# Remotely operated underwater vehicle for inspection

## Who needs it and why
- We inspect dams, pipelines and wrecks, and build our own field equipment.
- Much of this work lies too deep for divers. A pilot on a boat needs to see it live.
- The vehicle only looks; it handles nothing.
- We need two a year. It is a middle-priced tool: cost counts, but a lost dive costs more.

## What it must do
- Work in 300 m of seawater, watertight to IP68.
- Send live colour video and take still photographs.
- Look at least 40° up and down and 25° to each side without turning the vehicle.
- Carry its own light. One failed light must not end the dive.
- Make headway in a 0.5 m/s current.
- Float upright and level with the power off.
- Carry up to 2 kg (in air) of extra instruments underneath.

## Handling
- At most 1.1 m long, 0.8 m wide (our doors) and 0.6 m high, without the tether and its plug.
- At most 80 kg.
- Stand by itself on a flat deck.
- Come up on a single line from a rolling boat: a snatch of 2,800 N.
- Take a 250 N knock from ahead at its lowest forward point and at its widest point.
- Electronics must come out on deck with hand tools.

## What it connects to
- Our surface unit: 300 V DC, 15 A at most. Continuous running may take 1,830 W at the vehicle.
- Our tether: 350 m long, 18 mm thick, 3 ohm there and back, with telemetry and video pairs. Its plug fits an M20 × 1.5 receptacle and must never carry a pull.

## Safety
- Thrust stops within 1 s if commands stop.
- The pilot is warned of water in the hull or the drives.

## Design

## What 300 m and a rolling boat ask for

The sea presses with 1,025 × 9.81 × 300 = 3.02 MPa. In a 0.5 m/s current, about 0.25 m² of frontal area at a drag coefficient of 1 costs 32 N. I plan on 72 kg, so the 2,800 N snatch is four times the weight.

**1. The pressure hull is the frame.** An open frame at the size limit needs 10 m of edge. In 30 × 30 × 3 aluminium angle that is 4.6 kg, which then needs more float. A hull that resists 3 MPa is stiff enough already, so everything hangs on lugs and rails welded to it.

**2. Hull: 6061 tube, 260 mm outside, 7 mm wall.** The ends are bored to a 6 mm wall, where the hoop stress is 3.02 × 130 / 6 = 65 MPa. I allow 96 MPa beside welds. With its ends held round about 500 mm apart, I estimate that the tube buckles near 12 MPa.

**3. A dome, not a flat window.** A flat acrylic disc over the 212 mm throat would need about 57 mm of thickness for the dome's stress, and would narrow the view. The dome has a 130 mm outer radius and a 15 mm wall: 3.02 × 130 / 30 = 13 MPa. Its foot bears on an acetal ring, so its loaded face never rubs on metal.

## Floating level, and what moves it

**4. Lift high, weight low.** Two aluminium capsules, 118 mm across and 934 long, lie above the hull. Each lifts 10.0 − 3.4 = 6.6 kg; foam of 500 kg/m³ would need 12.6 litres for that instead of 9.8. A third capsule below has 2.1 kg of steel shot on its floor, yet still lifts 2.6 kg. That costs some righting moment, but getting the same lift from the floats would add about 180 mm to each and use up the length allowed. Steel weights on the skids set the trim.

**5. Four thrusters, alike but for duct length, propeller hand and the leak probe's place.** Two at the stern give surge and yaw; two at the sides give heave. The vertical pair should stand at the centre of buoyancy, about 313 mm behind the dome ring's face. There they would run into the stern thrusters' end caps, and moving the stern pair aft as far would carry its mounts past the hull's end. So the vertical pair stands at 224. I accept that the bow leads a dive: 130 N × 89 mm against 706 N × 42 mm, the estimated height of buoyancy over mass, gives 23° at full thrust. The controller adds surge and tilts the cameras to compensate.

**6. Direct drive.** A 1.2 N m motor at 2,400 rpm gives 302 W without a gearbox. The 129 mm propeller has 68 mm pitch, so its pitch speed is 2.7 m/s; 65 N needs a jet of √(65 / (1,025 × 0.0131)) = 2.2 m/s. I estimate 0.92 N m for the blades and 0.21 for seals and bearings, a margin of only 6 %. Before release the blades' torque has to be measured in the tank, and that of the seals under the pressure of 300 m; if the sum is over 1.2 N m, the propeller needs a finer pitch.

**7. Two shaft seals with oil between.** If the outer one fails, the inner one holds the depth. Pressure on the 10 mm shaft adds 237 N to the 65 N of thrust. The front 6001 bearing takes both: equal to about 430 N against its rated 5,100, so (5,100 / 430)³ million turns, or roughly 12,000 h.

## Seeing

**8. Cameras pan and tilt inside the dome.** This needs no moving seal. Two 0.3 N m gearmotors drive through 3:1 for tilt and 5:1 for pan. With a tenth lost in the gears, tilt has 0.81 N m against about 0.07 from the cameras' imbalance. Software stops at 45° and 30°, pins at 48° and 32°.

**9. Two 150 W halogen lamps.** Each has its own fuse, driver and lead, so one failed lamp leaves the other lit.

## Reaching the electronics on deck

**10. The electronics ride on the stern cap.** Twelve screws release the cap, and a sheet tray slides out with it on acetal runners. Loose leads to the tether and the cameras would tear or need slack, so two drawer connectors mate as the tray goes home. The cap's floor is 22 mm: 1.24 × 3.02 × (130 / 22)² = 131 MPa as a plain disc, and perhaps twice that beside a port. 6061-T6 yields at 276, which leaves 5 % on a guess. The stress beside the ports has to be worked out, and the floor thickened if it comes out higher, before the pressure test proves it.

**11. Power.** One converter makes 48 V for thrusters and lamps, a separate one 12 V for logic and cameras, so a motor surge cannot drop the controls. At 15 A the tether loses 45 V; the main converter accepts 240 V. A watchdog opens the thruster contactor 0.5 s after the last command.

## Lifting, landing, knocks

**12. One eye bolt on top.** It stands 23 mm ahead of the estimated centre of mass. The load line and the recovery hook share it, so the tether's plug carries no pull. An M10 bolt and an 80 mm hook, each marked 230 kg or 2,256 N, would fall 544 N short of the snatch, so the bolt is an M12 and the hook 100 mm long.

**13. Steel skids, 30 × 6 mm, with raised tips.** A 250 N knock at a tip bends the bar with 250 × 146 mm, or 205 MPa; S355 yields at 355.

**14. Side thrusters on 16 mm stainless standoffs.** The same knock on a duct's outer end gives 119 MPa in bending and 54 in torsion, 151 combined. Annealed 316 yields at 205, provided the weld runs right round the standoff's foot.

## Making two a year

No part earns a mould or a die.
- **Turned:** flanges, ring, caps, thruster housings, ducts, lamps, shafts; the dome, then polished.
- **Laser-cut:** most lugs, plates and brackets; the tray is also bent.
- **Milled:** lifting lug, pan block.
- **Sawn from stock:** rails, capsule tubes, legs, camera cradle.
- **Spun:** capsule ends.
- **Nylon powder printing:** propellers, left- and right-handed so that their torques cancel.
- **Bought:** motors, seals, bearings, connectors, cameras, converters, amplifiers, hose bands, zinc anodes, foam blocks.

Welding warps sealing faces. The barrel and the bow are therefore welded up separately, each is finish-turned, and only then are they joined.

## Assembly and service

1. Weld, turn, join and coat the hull; fit skids and inserts.
2. Slide the camera head in from the stern and screw it to the bow lugs.
3. Fit foot ring, O-ring, dome, cushion and ring.
4. Fit the tether receptacle and its dock; slide in the chassis; pull a test vacuum.
5. Add thruster mounts and lamps, then rails and capsules, then thrusters. Hose bands let capsules and thrusters be shifted.
6. Run six leads from the stern cap to thrusters and lamps, clipped to the after legs.
7. Trim in a tank.

For service, a thruster's nose comes off without opening its motor. Its oil can be drawn and inspected after diving.

## Check against the brief

- **300 m, IP68:** to be pressure-tested. The capsule ends' 2.5 mm skirts are one point to watch: taken alone, 71 MPa beside a weld, where 5052 is only sure to bear about 65 before it yields. What the tube and the hemisphere take off them must be worked out before that test; if it is too little, the ends need a thicker wall.
- **Video and stills:** both cameras fitted.
- **View:** met, with 45° and 30° at rest. In a dive or climb at full thrust, the bow's 23° leaves only 22° of tilt one way. While the pilot looks further that way, the controller eases the vertical pair until the compass reads no more than 5° of pitch, which leaves 45 − 5 = 40°. By estimate this is at 706 × 42 × sin 5° / 89 = 29 N, which slows the dive.
- **Light after one failure:** met.
- **0.5 m/s current:** met by the vehicle alone. I estimate that a thruster's 65 N at standstill falls to 40 N at 1 m/s, so to about 52 N here; the stern pair gives 103 N against 32 N. The 71 N left pull at most 25 m of tether square across the current (½ × 1,025 × 0.5² × 1.2 × 0.018 = 2.8 N/m). With more it is missed, unless the boat moves to suit. For deeper work a clump weight on its own line from the boat must hold the tether some 15 m from the vehicle, which takes 15 × 2.8 = 42 N and leaves 29 N for what the duct guards cost; its mass has to be worked out.
- **Upright and level:** to be trimmed in the tank.
- **2 kg of instruments:** met up to 1.25 kg in water, which goes on in exchange for the trim weights. They strap to the keel rail, beside the lower capsule, which stands only 11 mm off the deck; there is no dedicated bracket. Heavier ones would be up to 0.75 kg too much, so for those the need stays open until 1.5 litres of 500 kg/m³ foam for 300 m, not in the model yet, come with the vehicle, in two blocks that are sawn to suit and strapped on with them. They lift 1.5 × (1.025 − 0.5) = 0.79 kg.
- **Size:** met, 937 × 710 × 523 mm with the lines and their hook off.
- **80 kg:** 72 kg estimated, to be weighed.
- **Stands on deck:** met, on skids 257 mm apart and flat for 650 mm, with the estimated centre of mass between them.
- **2,800 N snatch:** met on rating for a pull in line with the bolt. The eye bolt is marked 340 kg, or 3,335 N, and the hook 350 kg, or 3,434 N. The bolt sees only 33 MPa. At 45° DIN 580 allows it just 240 kg, or 2,354 N, so how far a rolling boat can slant the line before the vehicle swings into it has to be worked out; a larger bolt is the remedy.
- **250 N knocks:** skid and standoff hold; the plate and saddle at the standoff's ends, and the thruster bands' grip, are to be tested.
- **Electronics out with hand tools:** met, once the leads on the stern cap are unplugged.
- **1,830 W:** not shown yet. On paper 48 V × 36 A / 0.96 = 1,800 W for thrusters and lamps and some 20 W for the rest leave only 10 W; to be measured, and if it is over, the controller must hold the thrusters' current down.
- **15 A at most:** met on paper. With every drive at its peak, 48 V × 67 A / 0.96 = 3,350 W draws about 13 A through the tether's 3 ohm.
- **Tether:** its plug fits and is unloaded.
- **Stop within 1 s:** 0.5 s by design, to be tested.
- **Leak warning:** met, with probes at the bow, in the bilge and in each thruster. The lamps have none.
- **Cost:** not costed, so still open; parts and hours must be priced before release.

Other weak spots: the ducts have no guards, so thrusters run only in the water. A hand at the boat's side can still reach a propeller, so guarding is missed: each duct needs a guard at both ends; the thrust this costs must be measured, as the headway rests on it. The blades turn only some 12 mm inside the stern ducts' ends, and on the motor's side the water enters through a gap 17 mm wide. How close the bars must stand, and whether they then leave enough thrust, has to be worked out and tried. About 145 W is lost inside the hull; by air alone that means 145 / (7 × 0.43) = 48 K over the sea. The tray's foot on the cap should lower this, which a long run must show.

## Bare propellers and no clump weight

The model that follows still has open ducts and no clump weight. No vehicle is released until the ducts are guarded. Headway with more than 25 m of tether across the current rests on the clump weight, so it too must be ready before release. The foam blocks for heavier instruments are not in the model either; they must be bought and packed with the vehicle by then.

design.py (build123d, millimetres) builds the pieces and their assembly, and ends with product, the parts list, where each made piece names the folder of its shop programs. Its other words: bodies: what moves as one, the first standing still; joins: how the copies of a body hold; joints: a tree, each at 0 in the pose drawn; stops: copies that meet at the end of a range; couples: gears, screws, belts and cables; cables: drawn only; order: each copy with the way it comes from, and how far; show: about six seconds of the product at work; yearly: how many are made in a year; spec: the ratings, loads, sizes and flows of such a product; drives: what moves each axis; tools: tool points with their payload. Part 1 of 5:

FILE: design.py
"""CROV300, a tethered observation vehicle for 300 m of seawater. The bow points to -y, port is +x, the skids stand on z = 0."""

import math
from collections import namedtuple
from functools import cache

from build123d import *


def sin(degrees):
    return math.sin(math.radians(degrees))


def cos(degrees):
    return math.cos(math.radians(degrees))


def leg(hypotenuse, other):
    """The third side of a right triangle."""
    return math.sqrt(hypotenuse**2 - other**2)


def ring_of(radius, count, z, start=0):
    """Points evenly spaced on a bolt circle."""
    return [(radius * cos(start + 360 * k / count), radius * sin(start + 360 * k / count), z) for k in range(count)]


# ---------------------------------------------------------------- holes

Drilling = namedtuple("Drilling", "at along d depth size pitch thread sink ream", defaults=(0, 0, 0, 0, False))
COARSE = {3: 0.5, 4: 0.7, 5: 0.8, 6: 1, 8: 1.25, 10: 1.5, 12: 1.75}
PIN_GRIP = 0.02  # a dowel's hole is reamed so much under size
CLEAR = {3: 3.4, 4: 4.5, 5: 5.5, 6: 6.6, 8: 9}
UP, DOWN, EAST, WEST, NORTH, SOUTH = (0, 0, 1), (0, 0, -1), (1, 0, 0), (-1, 0, 0), (0, 1, 0), (0, -1, 0)


def plain(at, along, d, depth, sink=0):
    return Drilling(at, along, d, depth, sink=sink)


def reamed(at, along, d, depth):
    return Drilling(at, along, d, depth, ream=True)


def tapped(at, along, size, thread, pitch=None):
    """Tapped over the length thread, and drilled three pitches deeper."""
    pitch = pitch or COARSE[size]
    return Drilling(at, along, round((size - pitch) * 20) / 20, thread + 3 * pitch, size, pitch, thread)


# ---------------------------------------------------------------- hull
# A turned piece is a list of corners (radius, z, chamfer) round its half section. On the hull, z runs aft from the ring's face.

SIDES = (-1, 1)  # starboard, port
AXIS_Z = 282  # hull axis above the deck
HULL_R, OPENING_R, THROAT_R = 130, 120, 106
BORE_R, TUBE_BORE_R = 124, 123  # at the ends, and between them; at 300 m the wall bears 55 MPa, against 96 beside the welds and 220 at which it buckles
RING_R, RING_T, RING_BOLT_R, RING_BOLTS = 150, 16, 137.5, 12
RECESS_R, SEAT_Y, FLANGE_Y, NECK_Y = 128.5, 35, 46, 78
STERN_Y = 590
DOME_R, DOME_WALL, DOME_Y, DOME_BEVEL = 130, 15, 78, 0.8
DOME_RIM_R, DOME_RIM_Y = RECESS_R - 0.3, SEAT_Y - DOME_WALL
CUSHION_T, CUSHION_SQUEEZE = 2, 0.4
HULL_CORD, HULL_GROOVE_W, HULL_GROOVE_H = 3.5, 4.8, 2.75  # metric O-rings, squeezed by a fifth
FOOT_RING_R, FOOT_RING_T = 123, 4  # the dome's whole foot bears on an acetal ring, at 13 MPa
CAP_T, CAP_SPIGOT, CAP_FLOOR, CAP_PLAY, CAP_BOLT_R, CAP_BOLTS = 12, 28, 22, 0.08, 138, 12
STERN_R, STERN_FLANGE_T, LEAD_IN = 146, 12, (1.5, 4)  # the lead-in takes the O-rings in at 20 degrees
INSERT_D, INSERT_PITCH, INSERT_L, INSERT_PILOT_D = 8, 0.75, 12, 7.6  # solid self-tapping inserts for M6, driven in with retaining compound, which seals their threads
RING_INSERT_D, RING_INSERT_PITCH, RING_INSERT_L, RING_INSERT_PILOT_D = 10, 1, 16, 9.5  # the same for M8, in through holes that drain and can be rinsed
NECK_SPIGOT = 12  # it centres the bow flange in the tube, and before that in the lathe
GUIDE_D, GUIDE_L = 8, 50  # the one guide pin enters the cap before the spigot enters the bore
SKIM = 1  # left on the sealing faces, and turned off when the lugs near them are welded
CAP_OUT_Y = STERN_Y + CAP_T
CAP_IN_Y = CAP_OUT_Y - CAP_FLOOR
CAP_GROOVES = (STERN_Y - 23, STERN_Y - 13)
TETHER_Y, TETHER_PORT_D, BOSS_H = 350, 25, 38

RING = [(OPENING_R, 0, 1), (RING_R, 0, 1), (RING_R, RING_T, 0.5), (RECESS_R - 0.1, RING_T),
        (RECESS_R - 0.1, DOME_RIM_Y - CUSHION_T + CUSHION_SQUEEZE, 0.5), (OPENING_R, DOME_RIM_Y - CUSHION_T + CUSHION_SQUEEZE, 0.5)]
RING_HOLES = [plain(p, UP, CLEAR[8], RING_T + 1) for p in ring_of(RING_BOLT_R, RING_BOLTS, 0)]
FLANGE = [(RECESS_R, RING_T, 0.5), (RING_R, RING_T, 0.5), (RING_R, FLANGE_Y, 1), (HULL_R, FLANGE_Y), (HULL_R, NECK_Y, 1), (BORE_R - 0.1, NECK_Y),
          (BORE_R - 0.1, NECK_Y + NECK_SPIGOT, 1), (118, NECK_Y + NECK_SPIGOT), (THROAT_R, 72), (THROAT_R, SEAT_Y + FOOT_RING_T, 0.5), (FOOT_RING_R, SEAT_Y + FOOT_RING_T),
          (FOOT_RING_R, SEAT_Y + HULL_GROOVE_H), (RECESS_R, SEAT_Y + HULL_GROOVE_H)]
FOOT_RING = [(THROAT_R, SEAT_Y), (FOOT_RING_R - 0.3, SEAT_Y), (FOOT_RING_R - 0.3, SEAT_Y + FOOT_RING_T, 0.5), (THROAT_R, SEAT_Y + FOOT_RING_T, 0.3)]
FLANGE_HOLES = [plain(p, UP, RING_INSERT_PILOT_D, FLANGE_Y - RING_T + 1) for p in ring_of(RING_BOLT_R, RING_BOLTS, RING_T)]
TUBE = [(BORE_R, NECK_Y, 0.5), (HULL_R, NECK_Y, 1), (HULL_R, STERN_Y), (BORE_R + LEAD_IN[0], STERN_Y), (BORE_R, STERN_Y - LEAD_IN[1]), (BORE_R, STERN_Y - 36),
        (TUBE_BORE_R, STERN_Y - 40), (TUBE_BORE_R, NECK_Y + NECK_SPIGOT + 4), (BORE_R, NECK_Y + NECK_SPIGOT + 2)]
TUBE_HOLES = [plain((0, -HULL_R, TETHER_Y), NORTH, TETHER_PORT_D, 14)]
STERN_FLANGE = [(HULL_R + 0.1, STERN_Y - STERN_FLANGE_T, 0.5), (STERN_R, STERN_Y - STERN_FLANGE_T, 1), (STERN_R, STERN_Y), (HULL_R + 0.1, STERN_Y)]
STERN_INSERT_HOLES = [plain(p, DOWN, INSERT_PILOT_D, STERN_FLANGE_T + 1) for p in ring_of(CAP_BOLT_R, CAP_BOLTS, STERN_Y, 15)]
GUIDE_HOLES = [reamed((0, -CAP_BOLT_R, STERN_Y), DOWN, GUIDE_D - PIN_GRIP, STERN_FLANGE_T + 2)]
CAP = [(0, CAP_IN_Y), (113, CAP_IN_Y), (113, STERN_Y - CAP_SPIGOT, 1), (BORE_R - CAP_PLAY, STERN_Y - CAP_SPIGOT, 1), (BORE_R - CAP_PLAY, STERN_Y),
       (STERN_R, STERN_Y, 0.5), (STERN_R, CAP_OUT_Y, 1), (0, CAP_OUT_Y)]
PORT_D, PORT_PITCH = 12.7, 1.27  # 1/2-20 UNF bulkhead connector ports
# Ports in the stern cap as (x, height over the hull axis): four thrusters, two lamps, the probe and the deck lead.
LEAD_PORTS = [(-45, 72), (45, 72), (-80, 30), (80, 30), (-54, -78), (54, -78), (-18, -90), (18, -90)]
DEPTH_PORT, VENT_PORT, EARTH_PLACE, ANODE_PLACES, PARKING_PLACE = (0, 32), (0, 85), (38, 40), [(-30, -42), (30, -42)], (88, -40)
HANDLE_X, HANDLE_H, HANDLE_GRIP = 60, 45, 10
TRAY_SCREWS_X, TRAY_SCREW_Z = (-55, 0, 55), -50
CAP_BOLT_HOLES = [plain(p, DOWN, CLEAR[6], CAP_T + 0.5) for p in ring_of(CAP_BOLT_R, CAP_BOLTS, CAP_OUT_Y, 15)]
# The stern screws are threaded to the head: they draw the cap in over the whole spigot, and two of them jack it right out from these holes.
JACK_HOLES = [plain(p, DOWN, INSERT_PILOT_D, CAP_T + 0.5) for p in ring_of(CAP_BOLT_R, 2, CAP_OUT_Y)]
ANODE_HOLES, HANDLE_HOLES, PARKING_HOLES = ([tapped((x, -z, CAP_OUT_Y), DOWN, 6, 12) for x, z in places] for places in (ANODE_PLACES, [(s * HANDLE_X, 0) for s in SIDES], [PARKING_PLACE]))
CAP_HOLES = (CAP_BOLT_HOLES + JACK_HOLES + ANODE_HOLES + HANDLE_HOLES + PARKING_HOLES + [plain((0, -CAP_BOLT_R, CAP_OUT_Y), DOWN, GUIDE_D + 0.4, CAP_T + 0.5)]
             + [tapped((x, -z, CAP_OUT_Y), DOWN, PORT_D, CAP_FLOOR + 3, PORT_PITCH) for x, z in (*LEAD_PORTS, DEPTH_PORT, VENT_PORT)])
# No lead crosses from the hull to the chassis: as that slides home, it plugs into two drawer connectors, the tether's in the roof and the camera head's to port
DOCK_R, DOCK_ANGLES, DOCK_LUG_T, DOCK_LUG_HALF, DOCK_LUG_EDGE, DOCK_EARTH = 94, (0, 65), 8, 44, 80, (37, 90)  # angles: from the top
DOCK_W, DOCK_H, DOCK_SCREW_X, DOCK_FLANGE_T, DOCK_SHELL, DOCK_BACK, DOCK_SPAN, DOCK_FLOAT, DOCK_PILLAR_L = 36, 14, 24, 3, 16, 12, 27, 1.5, 50  # span: from flange to flange
DOCK_LUG_HOLES = [tapped((x, y, DOCK_LUG_T), DOWN, 4, DOCK_LUG_T + 2) for x, y in ((-DOCK_SCREW_X, DOCK_R), (DOCK_SCREW_X, DOCK_R), DOCK_EARTH)]
CAP_INNER_HOLES = ([tapped((x, -TRAY_SCREW_Z, CAP_IN_Y), UP, 5, 11) for x in TRAY_SCREWS_X]
                   + [tapped((x, -z, CAP_IN_Y), UP, 4, 10) for x, z in (EARTH_PLACE, (-DOCK_SCREW_X, DOCK_R), (DOCK_SCREW_X, DOCK_R))])
TETHER_THREAD, TETHER_PITCH, TETHER_STUD_L = 20, 1.5, 20  # M20 x 1.5 receptacle
BOSS_FOOT = TUBE_BORE_R - HULL_R  # flush with the bore, so that the chassis slides past
BOSS = [(9.25, BOSS_FOOT, 1), (TETHER_PORT_D / 2 - 0.1, BOSS_FOOT, 0.5), (TETHER_PORT_D / 2 - 0.1, 0), (18, 0), (18, 18), (25, 25), (25, BOSS_H, 1), (9.25, BOSS_H)]
BOSS_HOLES = [tapped((0, 0, BOSS_H), DOWN, TETHER_THREAD, TETHER_STUD_L + 4, TETHER_PITCH)]

# ---------------------------------------------------------------- floats, keel capsule, skids, lifting lug (heights over the hull axis)

FLOAT_R, FLOAT_X, FLOAT_Z, FLOAT_Y = 59, 139, 158, (-78, 738)  # y: the centres of the two ends
KEEL_R, KEEL_Z, KEEL_Y = 54, -217, (14, 744)
CAPSULE_WALL, END_WALL, END_SKIRT = 4, 2.5, 10
BALLAST_H, BALLAST_Y = 18, (90, 505)  # stainless shot, set in epoxy (5.3 g/cm3 together) along the keel capsule's floor, clear of its seams
FLOAT_TUBE_L, KEEL_TUBE_L = (b - a - 2 * END_SKIRT for a, b in (FLOAT_Y, KEEL_Y))
CHANNEL_W, CHANNEL_H, CHANNEL_T = 30, 10, 3
FLOAT_DROP, KEEL_DROP = (leg(r, CHANNEL_W / 2 - CHANNEL_T) + CHANNEL_H for r in (FLOAT_R, KEEL_R))  # capsule axis to the back of its rail
FLOAT_RAIL_Y, GUSSETS_Y, FLOAT_BANDS_Y = (0, 575), (62, 210, 385, 530), (14, 554)
KEEL_RAIL_Y, POSTS_Y, KEEL_BANDS_Y = (84, 540), (135, 470), (98, 314, 520)
FLOAT_RAIL_HOLES = [plain((0, 0, y - FLOAT_RAIL_Y[0]), NORTH, CLEAR[6], CHANNEL_T + 1) for y in GUSSETS_Y]
KEEL_RAIL_HOLES = [plain((0, 0, y - KEEL_RAIL_Y[0]), NORTH, CLEAR[6], CHANNEL_T + 1) for y in POSTS_Y]
LUG_T, GUSSET_TOP, GUSSET_FOOT, GUSSET_X = 15, FLOAT_Z - FLOAT_DROP, 42, (100, 148)
GUSSET_HOLES = [tapped((FLOAT_X, GUSSET_TOP, LUG_T / 2), SOUTH, 6, 11)]
POST_END = -(KEEL_Z + KEEL_DROP)
POST_HOLES = [tapped((POST_END, 0, LUG_T / 2), WEST, 6, 11)]
BAND_W, LINED_BAND_W, BAND_T, BAND_SLOTS = 12.7, 20, 0.7, 18
FLOAT_WORM_ANGLE, CHAFE_T, CHAFE_W, CHAFE_ANGLES = 205, 1, 22, (160, 228)  # a rubber pad lies under each float band's worm

SKID_W, SKID_T, SKID_Y, SKID_TIP, SKID_ANGLE, SKID_BEND_R = 30, 6, (14, 664), 196, 45, 15  # y: the straight part
LEG_W, LEG_T, LEG_ANGLE, LEGS_Y = 35, 6, 25, (107, 497)
LEG_TOP, LEG_FOOT, LEG_SCREWS_R = 135, (AXIS_Z - SKID_T) / cos(LEG_ANGLE), (148, 166)  # along the leg, from the hull axis
SKID_X = LEG_FOOT * sin(LEG_ANGLE)
LEG_HOLES = [plain((LEG_T / 2, 0, r), WEST, CLEAR[6], LEG_T + 1) for r in LEG_SCREWS_R]
LEAD_D, DECK_LEAD_D, BUNDLE_D = 9, 12, 20  # three wet leads make a bundle
CLAMPS_R, CLAMP_W, CLAMP_T, CLAMP_TAB = (218, 240), 15, 2, 6  # P-clips on the after legs
CLAMP_HOLES = [tapped((LEG_T / 2, 0, r), WEST, 5, LEG_T + 2) for r in CLAMPS_R]  # one leg serves both sides, so the lower hole is spare to starboard
LEG_LUG_T, LEG_LUG_W, LEG_LUG_END = 20, 15, 176
LEG_LUG_HOLES = [tapped((r, LEG_T / 2, LEG_LUG_T / 2), NORTH, 6, LEG_LUG_W + 2) for r in LEG_SCREWS_R]
WEIGHT_W, WEIGHT_L, WEIGHT_H, WEIGHT_Y, WEIGHT_PITCH, WEIGHT_GRIP = 50, 120, 16, 335, 80, 10.2
SKID_HOLES = [tapped((0, WEIGHT_Y + k * WEIGHT_PITCH / 2, SKID_T), DOWN, 6, SKID_T + 2) for k in (-1, 1, -3, 3)]  # a weight moves one pitch either way to set the trim
PROBE_D, PROBE_L, PROBE_TIES = 14, 110, (97, 115, 180)  # ties: along the skid's raised tip
PROBE_LEAD_D, LEG_TIE_R, LEAD_TIES_AT = 5, 268, [(-134, 268, -201), (-113, 446, -204)]  # the probe's lead is tied to the starboard lamp's

EYE_Y, EYE_SEAT_Z, EYE_LUG_T, EYE_LUG_HALF, EYE_TURN = 290, 187, 30, (36, 16), 26  # the strong point, next to the centre of mass
EYE_BORE, EYE_BAR, EYE_SHANK_L = 30, 12, 20.5  # DIN 580 M12
EYE_CENTRE = EYE_BAR + EYE_BORE / 2
EYE_HOLES = [tapped((0, EYE_SEAT_Z, EYE_LUG_T / 2), SOUTH, 12, EYE_SHANK_L + 3)]
HOOK_D, HOOK_L, HOOK_W, HOOK_LEAN = 10, 90, 38, 15  # the recovery line's snap hook, along the middle of its rod
LANYARD_PLACE = (116, 79)
GUSSET_EYES = [plain((*LANYARD_PLACE, LUG_T), DOWN, 6, LUG_T + 1)]  # two of the gussets hold the lanyard here

# ---------------------------------------------------------------- thruster (z toward the propeller)

BODY_R, COLLAR_R, JOINT_Z, SEAM_Z, NOSE_Z = 50, 62, -77, 34, 70
STATOR_R, ROTOR_R, STACK_Z, WINDING = 38, 19.5, (-42, 8), 8
CAP_SEAT_R, PLATE_SEAT_R, FRONT_SEAT_R, NOSE_SEAT_R, SPIGOT_PLAY = 41, 40, 36, 30, 0.05
FRONT_SPIGOT_Z = SEAM_Z - 11
CORD, GROOVE_W, GROOVE_H = 2.5, 3.3, 2
END_GROOVE_Z, FRONT_GROOVE_Z, NOSE_GROOVE_Z = -73, 27, 72.5
PLATE_Z, FRONT_BEARING_Z, REAR_BEARING_Z = (-65, -59), 50, -64
B6001, B6000, B688, B686 = (12, 28, 8), (10, 26, 8), (8, 16, 5), (6, 13, 5)  # bore, outside, width
SEAT_6001, SEAT_688, SEAT_686 = (size[1] - 0.006 for size in (B6001, B688, B686))  # K7 bores
TIE_R, TIES, TIE_SINK_D, TIE_SINK_H = 44, 4, 9.5, 9  # the tie screws are sunk under the nose, which comes off without opening the motor
END_BOLT_R, END_BOLTS, NOSE_BOLTS, END_FLANGE_Z, END_Z = 55.5, 8, 8, -84, -119
END_CONE_R, END_FLOOR_Z, BOLT_START = (48.5, 35.5), -103, 22.5  # the socket and each strut stand between two screws
NUB_R, NUB_H, NUB_STUD_L = 12, 6, 6  # the zinc button on the end cap
STRUT_Z, STRUT_FLOOR_Z, STRUT_TOP_Z, STRUT_W, STRUTS, DUCT_SCREW_Z = 78, 86, 110, 8, 4, 105
DUCT_R, DUCT_BORE_R, DUCT_Z, DUCT_L = 69, 66, 96, (80, 58)  # lengths: vertical and stern thruster
SEAL_Z, SEAL_R, SHOULDER_Z, PIN_Z, HUB_TOP_Z, SHAFT_END_Z = (92, 99), 12, 114, 119, 160, 170.5
# Two face seals stand in tandem, with an oil chamber in the nose between them. It takes 30 ml of white oil, and the 8 ml of air over that make room for what the outer seal weeps.
# The inner seal runs in the oil, and holds the whole depth if the outer one fails. The oil is drawn off and looked at after each day's diving
INNER_SEAL_SHIFT, SEAL_WALL, SEAL_WAY_R, OIL_SPIGOT_Z, OIL_SPIGOT_BORE_R = -29, 3, 7, 79, 24
INNER_SEAL_Z, OIL_ROOF_Z = SEAL_Z[0] + INNER_SEAL_SHIFT, SEAL_Z[0] - SEAL_WALL - 0.5
# M8 x 1 ports: two fill, drain and pressure-test the oil chamber, and one in the end cap takes the motor's vacuum test
SERVICE_D, SERVICE_PITCH, SERVICE_L, SERVICE_SPOT_D, OIL_PORT_R, OIL_PORT_Z, TEST_PORT_R = 8, 1, 8, 13, 23, 97, 20
WASHER_T = 1.6
KEY_W, KEY_L, KEY_Z, KEY_DEPTH, ROTOR_SEAT_R = 5, 20, -20, 3, 7  # DIN 6885 A
BEARING_CLIP, ROTOR_CLIP, SEAL_CLIP = (10, 20, 1.2), (12, 23, 1.3), (8, 16, 1)  # DIN 6799: groove, outside, thickness
CLIP_Z, ROTOR_CLIP_Z, SEAL_CLIP_Z = FRONT_BEARING_Z + B6001[2], STACK_Z[0] - ROTOR_CLIP[2], SHOULDER_Z + INNER_SEAL_SHIFT
CLIP_GROOVES = [(BEARING_CLIP[0] / 2, CLIP_Z, BEARING_CLIP[2] + 0.1), (ROTOR_CLIP[0] / 2, ROTOR_CLIP_Z - 0.1, ROTOR_CLIP[2] + 0.1),
                (SEAL_CLIP[0] / 2, SEAL_CLIP_Z, SEAL_CLIP[2] + 0.1)]  # radius, start, width
CIRCLIP_D, CIRCLIP_T, CIRCLIP_W, CIRCLIP_LUG = 29.4, 1.2, 2.9, 4.8  # DIN 472 for a 28 bore
CIRCLIP_GROOVE = (CIRCLIP_D / 2, FRONT_BEARING_Z - CIRCLIP_T - 0.1, CIRCLIP_T + 0.1)
# At full speed a propeller gives 65 N or more at the bollard (a jet of 2.3 m/s, against a pitch speed of 2.7) and 40 N at 1 m/s.
# Its blades ask 0.92 N m at most, the outer seal 0.17 at 300 m, the inner seal and the bearings 0.04: 1.13 in all, of the motor's 1.2.
PROP_R, PROP_PITCH, BLADES, HUB_R, BLADE_Z = 64.5, 68, 4, 15, 134
PROP_RPM, MOTOR_TORQUE = 2400, (1.2, 2.4)  # N m, rated and peak: 0.16 an ampere, at the amplifier's 7.5 and 15 A
BLADE_ROWS = [(11, 22, 6), (19, 25, 5.3), (28, 30, 4.6), (46, 42, 3.4), (66, 54, 2.4)]  # radius, chord, thickness
BLADE_EDGE = 1  # across the rounded edges

HOUSING = [(CAP_SEAT_R, JOINT_Z, 1), (COLLAR_R, JOINT_Z, 0.3), (COLLAR_R, -68), (BODY_R, -44), (BODY_R, SEAM_Z, 0.8), (FRONT_SEAT_R, SEAM_Z, 1),
           (FRONT_SEAT_R, STACK_Z[1]), (STATOR_R + 0.03, STACK_Z[1]), (STATOR_R + 0.03, PLATE_Z[1], 0.5), (PLATE_SEAT_R, PLATE_Z[1]),
           (PLATE_SEAT_R, PLATE_Z[0], 0.4), (CAP_SEAT_R, PLATE_Z[0])]
HOUSING_HOLES = ([tapped(p, UP, 4, 10.5) for p in ring_of(END_BOLT_R, END_BOLTS, JOINT_Z, BOLT_START)]
                 + [tapped(p, DOWN, 5, 14.5) for p in ring_of(TIE_R, TIES, SEAM_Z, 45)])
FRONT = [(30, FRONT_SPIGOT_Z, 0.5), (FRONT_SEAT_R - SPIGOT_PLAY, FRONT_SPIGOT_Z, 1), (FRONT_SEAT_R - SPIGOT_PLAY, SEAM_Z), (BODY_R + 0.5, SEAM_Z, 0.8), (BODY_R + 0.5, NOSE_Z, 0.5),
         (NOSE_SEAT_R - SPIGOT_PLAY, NOSE_Z), (NOSE_SEAT_R - SPIGOT_PLAY, OIL_SPIGOT_Z, 1), (OIL_SPIGOT_BORE_R, OIL_SPIGOT_Z, 0.5), (OIL_SPIGOT_BORE_R, NOSE_Z),
         (SEAL_R, NOSE_Z, 1), (SEAL_R, INNER_SEAL_Z), (SEAL_WAY_R, INNER_SEAL_Z), (SEAL_WAY_R, INNER_SEAL_Z - SEAL_WALL), (12.2, INNER_SEAL_Z - SEAL_WALL), (12.2, CLIP_Z),
         (SEAT_6001 / 2, CLIP_Z), (SEAT_6001 / 2, 44, 0.8), (30, 44)]
TIE_HOLES = [plain(p, DOWN, CLEAR[5], NOSE_Z - SEAM_Z + 1) for p in ring_of(TIE_R, TIES, NOSE_Z, 45)]
FRONT_HOLES = [tapped(p, DOWN, 4, 10.5) for p in ring_of(TIE_R, NOSE_BOLTS, NOSE_Z, BOLT_START)]
NOSE_TIP_Z = 112
NOSE = [(NOSE_SEAT_R, NOSE_Z, 1), (BODY_R, NOSE_Z, 0.5), (BODY_R, STRUT_Z, 0.5), (37.9, STRUT_Z), (37.9, 88), (16, NOSE_TIP_Z), (SEAL_R, NOSE_TIP_Z, 1), (SEAL_R, SEAL_Z[0]),
        (SEAL_WAY_R, SEAL_Z[0]), (SEAL_WAY_R, OIL_ROOF_Z), (NOSE_SEAT_R, OIL_ROOF_Z, 2)]
NOSE_HOLES = [plain(p, DOWN, CLEAR[4], STRUT_Z - NOSE_Z + 1) for p in ring_of(TIE_R, NOSE_BOLTS, STRUT_Z, BOLT_START)]
OIL_PORTS = [tapped(p, DOWN, SERVICE_D, OIL_PORT_Z - OIL_ROOF_Z + 2, SERVICE_PITCH) for p in ring_of(OIL_PORT_R, 2, OIL_PORT_Z)]  # on a stern thruster, one over the other
STRUT_LIP_R, STRUT_LIP_Z = 48.5, 89  # between the arms the dish ends in a flat-topped lip, 2 wide, round the screw heads
STRUT_RING = [(38, STRUT_Z, 0.5), (BODY_R, STRUT_Z, 0.5), (BODY_R, 81), (DUCT_BORE_R - 0.05, 98), (DUCT_BORE_R - 0.05, STRUT_TOP_Z, 0.5), (58, STRUT_TOP_Z, 0.5),
              (58, 100), (51, STRUT_LIP_Z), (STRUT_LIP_R, STRUT_LIP_Z), (STRUT_LIP_R, STRUT_FLOOR_Z), (38, STRUT_FLOOR_Z, 0.5)]
STRUT_ROOT_R = 5.5
STRUT_FOOT_HOLES = [plain(p, DOWN, CLEAR[4], STRUT_FLOOR_Z - STRUT_Z + 1) for p in ring_of(TIE_R, NOSE_BOLTS, STRUT_FLOOR_Z, BOLT_START)]
STRUT_END_HOLES = [tapped((x, y, z), (-x / DUCT_BORE_R, -y / DUCT_BORE_R, 0), 4, 9.5) for x, y, z in ring_of(DUCT_BORE_R, STRUTS, DUCT_SCREW_Z)]
VERTICAL_DUCT, STERN_DUCT = ([(DUCT_BORE_R, DUCT_Z, 1), (DUCT_R, DUCT_Z, 0.5), (DUCT_R, DUCT_Z + length, 0.5), (DUCT_BORE_R, DUCT_Z + length, 1)] for length in DUCT_L)
DUCT_HOLES = [plain((x, y, z), (-x / DUCT_R, -y / DUCT_R, 0), CLEAR[4], 4) for x, y, z in ring_of(DUCT_R, STRUTS, DUCT_SCREW_Z)]
END_CAP = [(0, END_Z), (END_CONE_R[1], END_Z, 1.5), (END_CONE_R[0], END_FLANGE_Z), (COLLAR_R, END_FLANGE_Z, 1.5), (COLLAR_R, JOINT_Z, 0.3), (CAP_SEAT_R - SPIGOT_PLAY, JOINT_Z),
           (CAP_SEAT_R - SPIGOT_PLAY, PLATE_Z[0] - 0.3, 1), (34, PLATE_Z[0] - 0.3, 0.5), (34, END_FLANGE_Z), (25, END_FLOOR_Z), (0, END_FLOOR_Z)]
END_CAP_HOLES = ([plain(p, DOWN, CLEAR[4], JOINT_Z - END_FLANGE_Z + 1) for p in ring_of(END_BOLT_R, END_BOLTS, JOINT_Z, BOLT_START)]
                 + [tapped((0, 0, END_Z), UP, 4, NUB_STUD_L + 1.5)])
TEST_PORT = [tapped((-TEST_PORT_R, 0, END_Z), UP, SERVICE_D, END_FLOOR_Z - END_Z + 2, SERVICE_PITCH)]
END_PROBE_HOLES = [tapped((0, 15, END_FLOOR_Z), DOWN, 4, 9.5)]  # a vertical thruster's leak probe stands here, at its lowest point
SOCKET_LEAN, SPOT_D = 20, 24  # the lead leaves square to the cap's cone, from a spot face
SOCKET_WAY, SOCKET_AT = (cos(SOCKET_LEAN), 0, -sin(SOCKET_LEAN)), (39.5, 0, -101)
SOCKET_HOLES = [tapped(SOCKET_AT, tuple(-v for v in SOCKET_WAY), PORT_D, 18, PORT_PITCH)]
# The front bearing takes the thrust both ways, between a shoulder and a circlip. The rear one slides in its plate (G7), against a wave spring.
SLIDING_SEAT_R, SPRING_L = B6000[1] / 2 + 0.01, 1.5
SPRING_Z = REAR_BEARING_Z - SPRING_L
BEARING_PLATE = [(9.5, SPRING_Z - 2.5), (17, SPRING_Z - 2.5, 0.5), (17, PLATE_Z[0]), (PLATE_SEAT_R + 0.015, PLATE_Z[0], 0.5), (PLATE_SEAT_R + 0.015, PLATE_Z[1], 0.5), (17, PLATE_Z[1]),
                 (17, -54, 0.5), (SLIDING_SEAT_R, -54, 0.8), (SLIDING_SEAT_R, SPRING_Z), (9.5, SPRING_Z)]
WIRE_WAY_R, MOTOR_WAY_D, PULLER_R = 26, 12, 30  # the stator's plug passes the wire way; a stern thruster's leak probe stands in the lower of the puller's holes
BEARING_PLATE_HOLES = ([plain(p, DOWN, MOTOR_WAY_D, PLATE_Z[1] - PLATE_Z[0] + 1) for p in ring_of(WIRE_WAY_R, 2, PLATE_Z[1], 90)]
                       + [tapped(p, DOWN, 4, PLATE_Z[1] - PLATE_Z[0] + 2) for p in ring_of(PULLER_R, 2, PLATE_Z[1])])
FRONT_JOURNAL_R, REAR_JOURNAL_R = (size[0] / 2 + 0.003 for size in (B6001, B6000))  # ground to k5
SEAL_LAND_R, SEAL_LAND_Z = 4.998, 61.5  # 10 h6: the front bearing passes over it with 1 of room all round
SHAFT = [(0, PLATE_Z[0]), (REAR_JOURNAL_R, PLATE_Z[0], 0.5), (REAR_JOURNAL_R, REAR_BEARING_Z + B6000[2]), (ROTOR_SEAT_R - 0.015, REAR_BEARING_Z + B6000[2], 0.5),
         (ROTOR_SEAT_R - 0.015, STACK_Z[1]), (9, STACK_Z[1], 0.3), (9, 44, 0.5), (7.5, 44), (7.5, FRONT_BEARING_Z, 0.3), (FRONT_JOURNAL_R, FRONT_BEARING_Z),
         (FRONT_JOURNAL_R, SEAL_LAND_Z, 0.5), (SEAL_LAND_R, SEAL_LAND_Z), (SEAL_LAND_R, SHOULDER_Z, 0.3), (4, SHOULDER_Z), (4, SHAFT_END_Z, 0.8), (0, SHAFT_END_Z)]
SHAFT_THREAD_L = 14
SHAFT_HOLES = [reamed((4, 0, PIN_Z), WEST, 3, 10)]

# ---------------------------------------------------------------- thruster mounts

ANGLE_W, ANGLE_H, ANGLE_T, RAIL_GAP = 30, 25, 5, 15
RAIL_X = leg(HULL_R, RAIL_GAP) + ANGLE_W
MOUNT_L, MOUNT_H, MOUNT_T, MOUNT_HOLE_Y, MOUNT_HOLE_Z = 94, 80, 5, 37, 30
MOUNTS_Y = (224, 466)  # vertical and stern thruster
SIDE_RAIL_L, RAIL_SHIFT = 136, 12  # each plate stands so far off the middle of its pair of rails, and leaves two holes in each spare
SIDE_RAIL_HOLES = [plain((0, MOUNT_HOLE_Z - RAIL_GAP, a * RAIL_SHIFT + b * MOUNT_HOLE_Y), EAST, CLEAR[6], ANGLE_T + 1) for a in SIDES for b in SIDES]
STANDOFF_R, STANDOFF_PIN_R, STANDOFF_L = 8, 5.9, (67, 28)
STERN_DROP, STERN_TOE = 14, 11  # the stern pair lies below the hull axis and blows outward
SADDLE_T, SADDLE_L, SADDLE_ANGLE, BAND_PITCH = 4, 50, 28, 32
SADDLE_R = BODY_R + CHAFE_T  # a rubber pad parts the stainless saddle from the aluminium housing
THRUSTER_SHIFT, THRUSTER_CLOCK = -3, (25, 100)  # along and about the shaft, in the bands


def saddle_end(length):
    """A standoff's shoulder and the pin that stands in the saddle."""
    return [(STANDOFF_R, length, 0.3), (STANDOFF_PIN_R, length), (STANDOFF_PIN_R, length + SADDLE_T - 0.6, 0.5), (0, length + SADDLE_T - 0.6)]


LONG_STANDOFF = [(0, 0.5 - MOUNT_T), (STANDOFF_PIN_R, 0.5 - MOUNT_T, 0.5), (STANDOFF_PIN_R, 0), (STANDOFF_R, 0, 0.3), *saddle_end(STANDOFF_L[0])]
SHORT_STANDOFF = [(0, -3), (STANDOFF_R, -3), *saddle_end(STANDOFF_L[1])]

# ---------------------------------------------------------------- lamp (z aft from the bezel's face)

LAMP_X, LAMP_Y, LAMP_Z = 188, -15, -92
LAMP_L, LAMP_TAIL_R, LAMP_PILOT_R, LAMP_BOLT_R, LAMP_LUG_T = 115, 24, 13, 19, 8
GLASS_R, GLASS_Z, GASKET_T = 32.8, (10, 18), 2
LAMP_CAVITY_R, LAMP_LEDGE_Z, LAMP_NECK_R, LAMP_FLOOR_Z = 27, 62, 15, 100
GASKET_R, GASKET_BORE_R, GASKET_TEETH, GASKET_NOTCH_R = 33.2, 25, 28, 2  # a little wider than the bezel's bore, in which it stays
LAMP_THREAD_R, LAMP_PITCH, LAMP_THREAD_Z = 35, 1.5, (28, 40)  # M70 x 1.5
BEZEL_R, GRIP_R, BEZEL_L, FLUTES, FLUTE_R, FLUTE_DEPTH = 36, 41, 44, 12, 7, 2
BEZEL = [(30, 0, 0.5), (BEZEL_R, 0, 1), (BEZEL_R, 20), (GRIP_R, 24), (GRIP_R, BEZEL_L, 1), (LAMP_THREAD_R, BEZEL_L, 0.5), (LAMP_THREAD_R, 24), (33, 24), (33, 8.4), (30, 8.4)]
LAMP_BODY = [(LAMP_CAVITY_R, GLASS_Z[1], 0.5), (29.5, GLASS_Z[1], 0.2), (29.5, GLASS_Z[1] + GROOVE_H), (32.9, GLASS_Z[1] + GROOVE_H, 0.3), (32.9, LAMP_THREAD_Z[0]),
             (LAMP_THREAD_R, LAMP_THREAD_Z[0], 1), (LAMP_THREAD_R, 70), (LAMP_TAIL_R, 84), (LAMP_TAIL_R, LAMP_L, 0.5), (LAMP_PILOT_R - 0.1, LAMP_L),
             (LAMP_PILOT_R - 0.1, LAMP_L + LAMP_LUG_T + 1, 0.5), (5.725, LAMP_L + LAMP_LUG_T + 1), (5.725, LAMP_FLOOR_Z), (LAMP_NECK_R, LAMP_FLOOR_Z),
             (LAMP_NECK_R, LAMP_LEDGE_Z, 0.5), (LAMP_CAVITY_R, LAMP_LEDGE_Z)]
LAMP_PORT = [tapped((0, 0, LAMP_L + LAMP_LUG_T + 1), DOWN, PORT_D, 16, PORT_PITCH)]
LAMP_HOLES = [tapped(p, DOWN, 4, 9.5) for p in ring_of(LAMP_BOLT_R, 3, LAMP_L)]
LAMP_REACH, LAMP_ANGLE, LAMP_LUG_HALF = math.hypot(LAMP_X, LAMP_Z), math.degrees(math.atan2(-LAMP_Z, LAMP_X)), 26
LAMP_LUG_END, LAMP_BRACKET_ROOT, LAMP_LUG_SCREW = 172, 145, (160, 14)  # from the hull axis
LAMP_LUG_HOLES = [plain((LAMP_LUG_SCREW[0], s * LAMP_LUG_SCREW[1], 0), UP, CLEAR[6], LAMP_LUG_T + 1) for s in SIDES]
LAMP_BRACKET_HOLES = [plain((LAMP_REACH + x, y, z), DOWN, CLEAR[4], LAMP_LUG_T + 1) for x, y, z in ring_of(LAMP_BOLT_R, 3, LAMP_LUG_T)]
MIRROR_FOCUS, MIRROR_APEX_Z = 6.5, 47.5
BULB_D, BULB_L, BULB_PIN_L, BULB_CENTRE_L = 16, 50, 7.5, 30  # a long-life capsule on GY6.35; lengths from the ends of the pins, the last to the filament
BULB_END_Z = MIRROR_APEX_Z - MIRROR_FOCUS + BULB_CENTRE_L  # puts the filament in the focus
HOLDER_Z, NIPPLE_L = BULB_END_Z + 2.5, 8
MIRROR = [(r, MIRROR_APEX_Z - r**2 / (4 * MIRROR_FOCUS)) for r in (9.5, 12, 14.5, 17, 19.5, 22, 24, 25.5)]  # a faceted paraboloid
REFLECTOR = [(25.6, GLASS_Z[1] + 0.1), (LAMP_CAVITY_R - 0.05, GLASS_Z[1] + 0.1, 0.3), (LAMP_CAVITY_R - 0.05, LAMP_LEDGE_Z, 0.8), (LAMP_NECK_R - 0.2, LAMP_LEDGE_Z),
             (LAMP_NECK_R - 0.2, HOLDER_Z + NIPPLE_L, 0.5), (4.5, HOLDER_Z + NIPPLE_L), (4.5, HOLDER_Z), (9.5, HOLDER_Z), *MIRROR]
REFLECTOR_HOLES = [tapped((0, 0, HOLDER_Z + NIPPLE_L), DOWN, 10, NIPPLE_L + 2, 1)]

# ---------------------------------------------------------------- camera head (y from the pan axis, heights over the hull axis)

PAN_Y, TILT_Z, PAN_RANGE, TILT_RANGE = 70, 12, 32, 48  # to the stop pins; the controller turns back at 30 and 45
MODULE, BACKLASH, PINION_TEETH, PAN_TEETH, TILT_TEETH, WHEEL_W = 1, 0.1, 20, 100, 60, 4
PAN_CENTRES, TILT_CENTRES = (MODULE * (PINION_TEETH + teeth) / 2 for teeth in (PAN_TEETH, TILT_TEETH))
PAN_MOTOR_ANGLE, PAN_POT_ANGLE, TILT_MOTOR_ANGLE = 90, 118, 217
BOW_LUG_T, BOW_LUG_X, BOW_LUG_TOP, BOW_LUG_BACK, BOW_SCREW = 12, (22.2, 58), -76, -2, (36, -85)
BOW_LUG_HOLES = [plain((*BOW_SCREW, BOW_LUG_T), DOWN, CLEAR[5], BOW_LUG_T + 1)]
BLOCK_HALF, BLOCK_WING, BLOCK_Y, WING_BACK, BLOCK_CORNER_R = 22, 48, (-16, 32), 14, 3.5
BLOCK_TOP, BLOCK_BOTTOM, WING_BOTTOM, SHELF_Y, SHELF_Z = -71.5, -102, -93, 18, -80
SPACER_L, BLOCK_BORE_D, PROBE_Z = 6, 13.5, -94
BLOCK_SEAT_H = 2 * B688[2] + SPACER_L
OUTER_SPACER_L, OUTER_SPACER_R = SPACER_L - 0.2, SEAT_688 / 2 - 0.03  # short, so that the spindle's screw clamps the inner rings only
SPACER_Z = BLOCK_TOP - BLOCK_SEAT_H + B688[2]
JOURNAL_OVER, GLUE_PLAY = 0.003, 0.03  # on the radius in a bearing; on the diameter of a hole for retaining compound
SHELF_SCREWS, SHELF_DOWELS, DOWEL_D, DOWEL_L = [(-7, 25), (7, 25)], [(-17, 25), (17, 25)], 3, 10  # the dowels set the centres of both meshes
BLOCK_TOP_HOLES = [tapped((x, y, SHELF_Z), DOWN, 4, 9) for x, y in SHELF_SCREWS]
BLOCK_DOWEL_HOLES = [reamed((x, y, SHELF_Z), DOWN, DOWEL_D - PIN_GRIP, DOWEL_L) for x, y in SHELF_DOWELS]
BLOCK_FACE_HOLES = ([tapped((s * BOW_SCREW[0], BOW_LUG_BACK, BOW_SCREW[1]), NORTH, 5, 18) for s in SIDES]
                    + [tapped((0, BLOCK_Y[0], PROBE_Z), NORTH, 4, 11), tapped((0, BLOCK_Y[0], SPACER_Z + OUTER_SPACER_L / 2), NORTH, 3, 9.5)])
MOTOR_R, MOTOR_L, POT_R, POT_L, FACE_PILOT_D, FACE_SCREW_R, SMALL_SHAFT_R, SMALL_SHAFT_L = 12.5, 35, 11, 14, 7, 8.5, 2, 14
PAN_MOTOR, PAN_POT = ((PAN_CENTRES * cos(a), PAN_CENTRES * sin(a)) for a in (PAN_MOTOR_ANGLE, PAN_POT_ANGLE))
DRIVE_PLATE_T = 3
HARNESS_D, HARNESS_SCREW = 6, (40, 51)  # the P-clip that grips the three leads under the platform
PLATFORM_TOP, PLATFORM_T, PLATFORM_HALF, PLATFORM_Y, NOTCH = -58, 8, 62, (-48, 16), (24, 30)  # the still camera looks down through the notch
PLATFORM_BOTTOM = PLATFORM_TOP - PLATFORM_T
UPRIGHT_T, UPRIGHT_R, UPRIGHTS_X, FOOT_Y = 8, 12, (-36, 44), ((-6.5, 6.5), (-38, 6.5))  # x: the inner faces
UPRIGHT_FEET = [(x + s * UPRIGHT_T / 2, y) for s, x, ys in zip(SIDES, UPRIGHTS_X, FOOT_Y) for y in ys]
PAN_WHEEL_SCREWS = [(-24, 4), (24, 4)]
PLATFORM_HOLES = ([reamed((0, 0, 0), UP, B688[0] + GLUE_PLAY, PLATFORM_T + 2)] + [plain((x, y, 0), UP, CLEAR[4], PLATFORM_T + 1, 9.2) for x, y in UPRIGHT_FEET]
                  + [tapped((x, y, 0), UP, 3, PLATFORM_T + 1) for x, y in PAN_WHEEL_SCREWS])
PAN_HUB_H = PLATFORM_BOTTOM - WHEEL_W - BLOCK_TOP
PAN_WHEEL = [(4.01, -PAN_HUB_H), (5.2, -PAN_HUB_H), (5.2, 0), (MODULE * (PAN_TEETH + 2) / 2, 0), (MODULE * (PAN_TEETH + 2) / 2, WHEEL_W), (4.01, WHEEL_W, 0.3)]
PAN_WHEEL_HOLES = [plain((x, y, 0), UP, CLEAR[3], WHEEL_W + 1, 6.9) for x, y in PAN_WHEEL_SCREWS]
PAN_WHEEL_FRONT = -13.6  # the wheel is cut back here, out of the still camera's sight
STOP_D, PAN_STOP_L, PAN_STOP_R = 4, 10, 40  # two pins under the wheel meet the block's wings
PAN_STOP_ANGLE = PAN_RANGE + math.degrees(math.asin((WING_BACK + STOP_D / 2) / PAN_STOP_R))
PAN_STOP_HOLES = [reamed((s * PAN_STOP_R * cos(PAN_STOP_ANGLE), PAN_STOP_R * sin(PAN_STOP_ANGLE), WHEEL_W), DOWN, STOP_D - PIN_GRIP, WHEEL_W + 2) for s in SIDES]
SPINDLE_L, SPINDLE_R = PLATFORM_TOP - BLOCK_TOP + BLOCK_SEAT_H - 0.5, B688[0] / 2 + JOURNAL_OVER  # it ends inside the lower ring
SPINDLE = [(0, -SPINDLE_L), (SPINDLE_R, -SPINDLE_L, 0.3), (SPINDLE_R, 0), (6, 0), (6, 1.5, 0.5), (0, 1.5)]
SPINDLE_HOLES = [tapped((0, 0, -SPINDLE_L), UP, 5, 10)]
SPACER = [(6.5, 0, 0.3), (OUTER_SPACER_R, 0, 0.3), (OUTER_SPACER_R, OUTER_SPACER_L, 0.3), (6.5, OUTER_SPACER_L, 0.3)]
INNER_SPACER = [(4.05, 0), (5.2, 0), (5.2, SPACER_L), (4.05, SPACER_L)]
PINION_HUB_R, PINION_HUB_Z, PINION_Z = 5.5, 4, (10, 16)  # z from the motor's face
PINION = [(2.01, PINION_HUB_Z, 0.3), (PINION_HUB_R, PINION_HUB_Z, 0.3), (PINION_HUB_R, PINION_Z[0]), (MODULE * (PINION_TEETH + 2) / 2, PINION_Z[0]),
          (MODULE * (PINION_TEETH + 2) / 2, PINION_Z[1]), (2.01, PINION_Z[1])]
SET_SCREW_Z = 7
PINION_HOLES = [tapped((PINION_HUB_R, 0, SET_SCREW_Z), WEST, 3, 4.5)]
TILT_MOTOR = (TILT_CENTRES * cos(TILT_MOTOR_ANGLE), TILT_CENTRES * sin(TILT_MOTOR_ANGLE))  # from the tilt axis
UPRIGHT_H, MOTOR_SEAT_T, MOTOR_BOSS_R, TRUNNION_WAY_D = TILT_Z - PLATFORM_TOP, 3, 16, 10.5
BRACKET_T, BRACKET_W, BRACKET_R, BRACKET_REACH, BRACKET_STEP, BRACKET_FOOT, BRACKET_SCREWS = 2, 26, 2, 22, -16, -46, (-30, -40)
STARBOARD_FOOT_HOLES = [tapped((-y, -UPRIGHT_H, UPRIGHT_T / 2), NORTH, 4, 9.5) for y in FOOT_Y[0]]
PORT_FOOT_HOLES = [tapped((y, -UPRIGHT_H, UPRIGHT_T / 2), NORTH, 4, 9.5) for y in FOOT_Y[1]]
BRACKET_HOLES = [tapped((0, z, 0), UP, 3, UPRIGHT_T + 1) for z in BRACKET_SCREWS]
MOTOR_SEAT_HOLES = ([plain((*TILT_MOTOR, 0), UP, FACE_PILOT_D + 0.1, UPRIGHT_T + 1)]
                    + [plain((TILT_MOTOR[0], TILT_MOTOR[1] + s * FACE_SCREW_R, 0), UP, CLEAR[3], UPRIGHT_T + 1) for s in SIDES])
CRADLE_W, CRADLE_H, CRADLE_T, CRADLE_Y, CRADLE_DROP = 60, 30, 5, (-35, 27), 18  # drop: tilt axis to the underside
TILT_SCREW_R, FOOT_SCREW_Y, STILL_SCREWS = 10, 8, [(-15, -25), (15, -25)]
CRADLE_HOLES = ([reamed((-CRADLE_W / 2, CRADLE_DROP, 0), EAST, B686[0] + GLUE_PLAY, CRADLE_W + 2), plain((0, 0, -FOOT_SCREW_Y), NORTH, CLEAR[6], CRADLE_T + 1)]
                + [tapped((CRADLE_W / 2, CRADLE_DROP, s * TILT_SCREW_R), WEST, 3, CRADLE_T + 1) for s in SIDES]
                + [plain((x, CRADLE_T, -y), SOUTH, CLEAR[3], CRADLE_T + 1, 6.9) for x, y in STILL_SCREWS])
TILT_STOP_L, TILT_STOP_Y = 16, (UPRIGHT_R + STOP_D / 2) / cos(TILT_RANGE)  # two pins in the cradle meet the starboard upright's edges
TILT_STOP_HOLES = [reamed((-CRADLE_W / 2, CRADLE_DROP, s * TILT_STOP_Y), EAST, STOP_D - PIN_GRIP, CRADLE_T + 2) for s in SIDES]
TILT_WHEEL = [(3.01, 0, 0.3), (14, 0), (14, 1), (MODULE * (TILT_TEETH + 2) / 2, 1), (MODULE * (TILT_TEETH + 2) / 2, 1 + WHEEL_W), (3.01, 1 + WHEEL_W, 0.3)]
TILT_WHEEL_HOLES = [plain((s * TILT_SCREW_R, 0, 1 + WHEEL_W), DOWN, CLEAR[3], WHEEL_W + 2) for s in SIDES]
TRUNNION_R, TRUNNION_GAP = B686[0] / 2 + JOURNAL_OVER, 0.4  # the starboard trunnion is glued with its collar against its bearing, which takes up the tolerances
PORT_TRUNNION = [(0, CRADLE_W / 2 - CRADLE_T), (TRUNNION_R, CRADLE_W / 2 - CRADLE_T, 0.4), (TRUNNION_R, CRADLE_W / 2 + 1 + WHEEL_W), (4, CRADLE_W / 2 + 1 + WHEEL_W), (4, UPRIGHTS_X[1]),
                 (TRUNNION_R, UPRIGHTS_X[1]), (TRUNNION_R, UPRIGHTS_X[1] + B686[2], 0.4), (0, UPRIGHTS_X[1] + B686[2])]
COUPLING_X, COUPLING_L = 46, 16

STARBOARD_TRUNNION = [(0, CRADLE_W / 2 - CRADLE_T + TRUNNION_GAP), (TRUNNION_R, CRADLE_W / 2 - CRADLE_T + TRUNNION_GAP, 0.4), (TRUNNION_R, CRADLE_W / 2 + TRUNNION_GAP),
                      (4, CRADLE_W / 2 + TRUNNION_GAP), (4, -UPRIGHTS_X[0]), (TRUNNION_R, -UPRIGHTS_X[0]), (TRUNNION_R, 2 + B686[2] - UPRIGHTS_X[0], 0.4),
                      (SMALL_SHAFT_R, 2 + B686[2] - UPRIGHTS_X[0]), (SMALL_SHAFT_R, COUPLING_X + 7, 0.3), (0, COUPLING_X + 7)]
COUPLING = [(2.01, 0, 0.3), (PINION_HUB_R, 0, 0.3), (PINION_HUB_R, COUPLING_L, 0.3), (2.01, COUPLING_L, 0.3)]
COUPLING_HOLES = [tapped((PINION_HUB_R, 0, z), WEST, 3, 4.5) for z in (4, COUPLING_L - 4)]
TILT_POT_X = UPRIGHTS_X[0] - UPRIGHT_T - BRACKET_REACH - BRACKET_T
CAMERA_W, CAMERA_H, CAMERA_Y, LENS_R, LENS_L = 48, 45, (-48, 35), 18, 34
STILL_W, STILL_H, STILL_Y = 50, 24, (-50, -15)

# ---------------------------------------------------------------- chassis (y aft from the ring's face, heights over the hull axis)

TRAY_T, TRAY_R, TRAY_TOP, TRAY_HALF, TRAY_Y, TRAY_FLAP, TRAY_FLAP_HALF, TRAY_LIP = 3, 3, -30, 92, (175, CAP_IN_Y), 30, 70, 20
TRAY_LIP_Y = (195, 555)
BULKHEAD_R, BULKHEAD_T, BILGE_Z = TUBE_BORE_R - 1, 12, -110  # acetal grows 0.4 a side when the hull is warm
BULKHEAD_WINDOWS = [(s * x, z, radius) for s in SIDES for x, z, radius in ((52, 4, 22), (40, -82, 18))]  # for the air
NOTCH_HALF, NOTCH_Z, NOTCH_R = 68, 72, 10  # the bulkhead's notch passes under the tether's lug, socket and leads; so does all that follows it
RUNNER_T, RUNNER_R, RUNNER_TOP, RUNNER_SCREW_Z, RUNNER_PITCH = 6, TUBE_BORE_R - 0.6, -34, -43, 160  # two runners carry the chassis while it is drawn out
BOARD_W, BOARD_L, BOARD_T, BOARD_Y, BOARD_LIFT, BOARD_INSET = 150, 100, 1.6, 240, 8, 5
BOARD_HOLES = [(a * (BOARD_W / 2 - BOARD_INSET), b * (BOARD_L / 2 - BOARD_INSET)) for a in SIDES for b in SIDES]
# Bought units on the tray: width, length, height, places (x, y), screw places, +1 on top or -1 underneath.
Unit = namedtuple("Unit", "w l h places screws side")
AMPLIFIER = Unit(25, 129, 76, [(-63, 460), (-21, 460), (21, 460), (63, 460)], [(0, -60), (0, 60)], 1)
CONTACTOR = Unit(32, 56, 40, [(-62, 342)], [(0, -23), (0, 23)], 1)
LAMP_SWITCH = Unit(24, 56, 40, [(45, 342), (73, 342)], [(0, -23), (0, 23)], 1)
SELECTOR = Unit(56, 34, 26, [(0, 552)], [(-20, 0), (20, 0)], 1)
FUSE_BLOCK = Unit(60, 56, 30, [(0, 342)], [(0, -23), (0, 23)], 1)
MAIN_CONVERTER = Unit(110, 200, 50, [(0, 440)], [(x, y) for x in (-42, 42) for y in (-60, 0, 70)], -1)
SMALL_CONVERTER = Unit(56, 70, 22, [(-36, 245)], [(0, -30), (0, 30)], -1)
VIDEO_DRIVER = Unit(40, 60, 20, [(36, 245)], [(0, -25), (0, 25)], -1)
UNITS = (AMPLIFIER, CONTACTOR, LAMP_SWITCH, FUSE_BLOCK, SELECTOR, MAIN_CONVERTER, SMALL_CONVERTER, VIDEO_DRIVER)
UNIT_NAMES = ("Amplifier", "Contactor", "Lamp switch", "Fuse block", "Line selector", "Main converter", "Logic converter", "Video driver")
TRAY_WIRE_WAYS, WIRE_WAY_D = [(-70, 302), (-25, 302), (25, 302), (70, 302), (-68, 540), (68, 540)], 18
COMPASS_Z, COMPASS_SCREW_X, DESICCANT_Z = 50, 16, 8
# The controller's plugs, left to right along its forward and its after edge.
PLUG_ROW_Y, PLUG_PITCH = 41, 13
FORWARD_PLUGS = ("tilt sensor", "video camera", "pan sensor", "leak probe", "pan motor", "compass", "video driver", "still camera", "tilt motor")
AFTER_PLUGS = ("12 V", "thruster contactor", "amplifier 1", "amplifier 2", "telemetry", "depth", "amplifier 3", "amplifier 4", "temperature", "lamp switches")
BOARD_PLUGS = {name: (PLUG_PITCH * (k - (len(row) - 1) / 2), s * PLUG_ROW_Y) for s, row in zip(SIDES, (FORWARD_PLUGS, AFTER_PLUGS)) for k, name in enumerate(row)}
BOARD_PLUGS["thruster leaks"] = (62, -6)


def screws_of(unit):
    return [(x + a, y + b) for x, y in unit.places for a, b in unit.screws]


# ================================================================ shared features

BASE = (Align.CENTER, Align.CENTER, Align.MIN)


def corners(rows):
    """A half section's corners, each chamfer as its two ends."""
    points = []
    for before, here, after in zip(rows[-1:] + rows[:-1], rows, rows[1:] + rows[:1]):
        if len(here) == 2:
            points.append(here)
            continue
        for other in (before, after):
            share = here[2] / math.dist(here[:2], other[:2])
            points.append((here[0] + share * (other[0] - here[0]), here[1] + share * (other[1] - here[1])))
    return points


def section(rows):
    """The half section as a sketch on XZ, to be revolved about Z."""
    with BuildSketch(Plane.XZ) as sketch:
        with BuildLine():
            Polyline(*corners(rows), close=True)
        make_face()
    return sketch.sketch


def groove(inner, outer, start, width):
    revolve(section([(inner, start), (outer, start), (outer, start + width), (inner, start + width)]), Axis.Z, mode=Mode.SUBTRACT)


@cache
def drilled_room(d, depth, size, thread, sink):
    """What drill, tap and countersink take away, down from z = 0."""
    mouth = (size or d) / 2
    rows = [(0, 0.5), (0, -depth - 0.3 * d), (d / 2, -depth)]
    if size:
        rows += [(d / 2, -thread), (mouth, -thread)]
    rows += [(mouth, mouth - sink / 2), (sink / 2, 0), (sink / 2, 0.5)] if sink else [(mouth, 0.5)]
    with BuildPart() as room:
        revolve(section(rows), Axis.Z)
    return room.part


def drill(holes):
    add([Plane(h.at, z_dir=-Vector(h.along)).location * drilled_room(h.d, h.depth, h.size, h.thread, h.sink) for h in holes], mode=Mode.SUBTRACT)


def teeth(count):
    """Involute teeth, 20 degrees, with one tooth on +x."""
    pitch = MODULE * count / 2
    base, tip, root = pitch * cos(20), pitch + MODULE, pitch - 1.25 * MODULE
    involute = lambda r: math.degrees(leg(r, base) / base - math.acos(base / r))
    half = lambda r: math.degrees((math.pi * MODULE / 2 - BACKLASH) / (2 * pitch)) + involute(pitch) - involute(max(r, base))
    at = lambda r, angle: (r * cos(angle), r * sin(angle))
    flank = (max(base, root), pitch, tip)
    with BuildLine() as tooth:
        for s in SIDES:
            ThreePointArc(*(at(r, s * half(r)) for r in flank))
            if base > root:
                Line(at(root, s * half(root)), at(base, s * half(base)))
        Line(at(tip, -half(tip)), at(tip, half(tip)))
        Line(at(root, half(root)), at(root, 360 / count - half(root)))
    with BuildSketch() as sketch:
        make_face([edge.rotate(Axis.Z, 360 * k / count) for k in range(count) for edge in tooth.edges()])
    return sketch.sketch


def channel(width, height, wall):
    """Stock channel with its back on the x axis."""
    with BuildSketch() as sketch:
        Rectangle(width, height, align=(Align.CENTER, Align.MIN))
        with Locations((0, wall)):
            Rectangle(width - 2 * wall, height, align=(Align.CENTER, Align.MIN), mode=Mode.SUBTRACT)
    return sketch.sketch


def hull_lug(points):
    """A lug's outline, seen along the hull: the polygon less the hull."""
    with BuildSketch() as sketch:
        with BuildLine():
            Polyline(*points, close=True)
        make_face()
        Circle(HULL_R, mode=Mode.SUBTRACT)
    return sketch.sketch
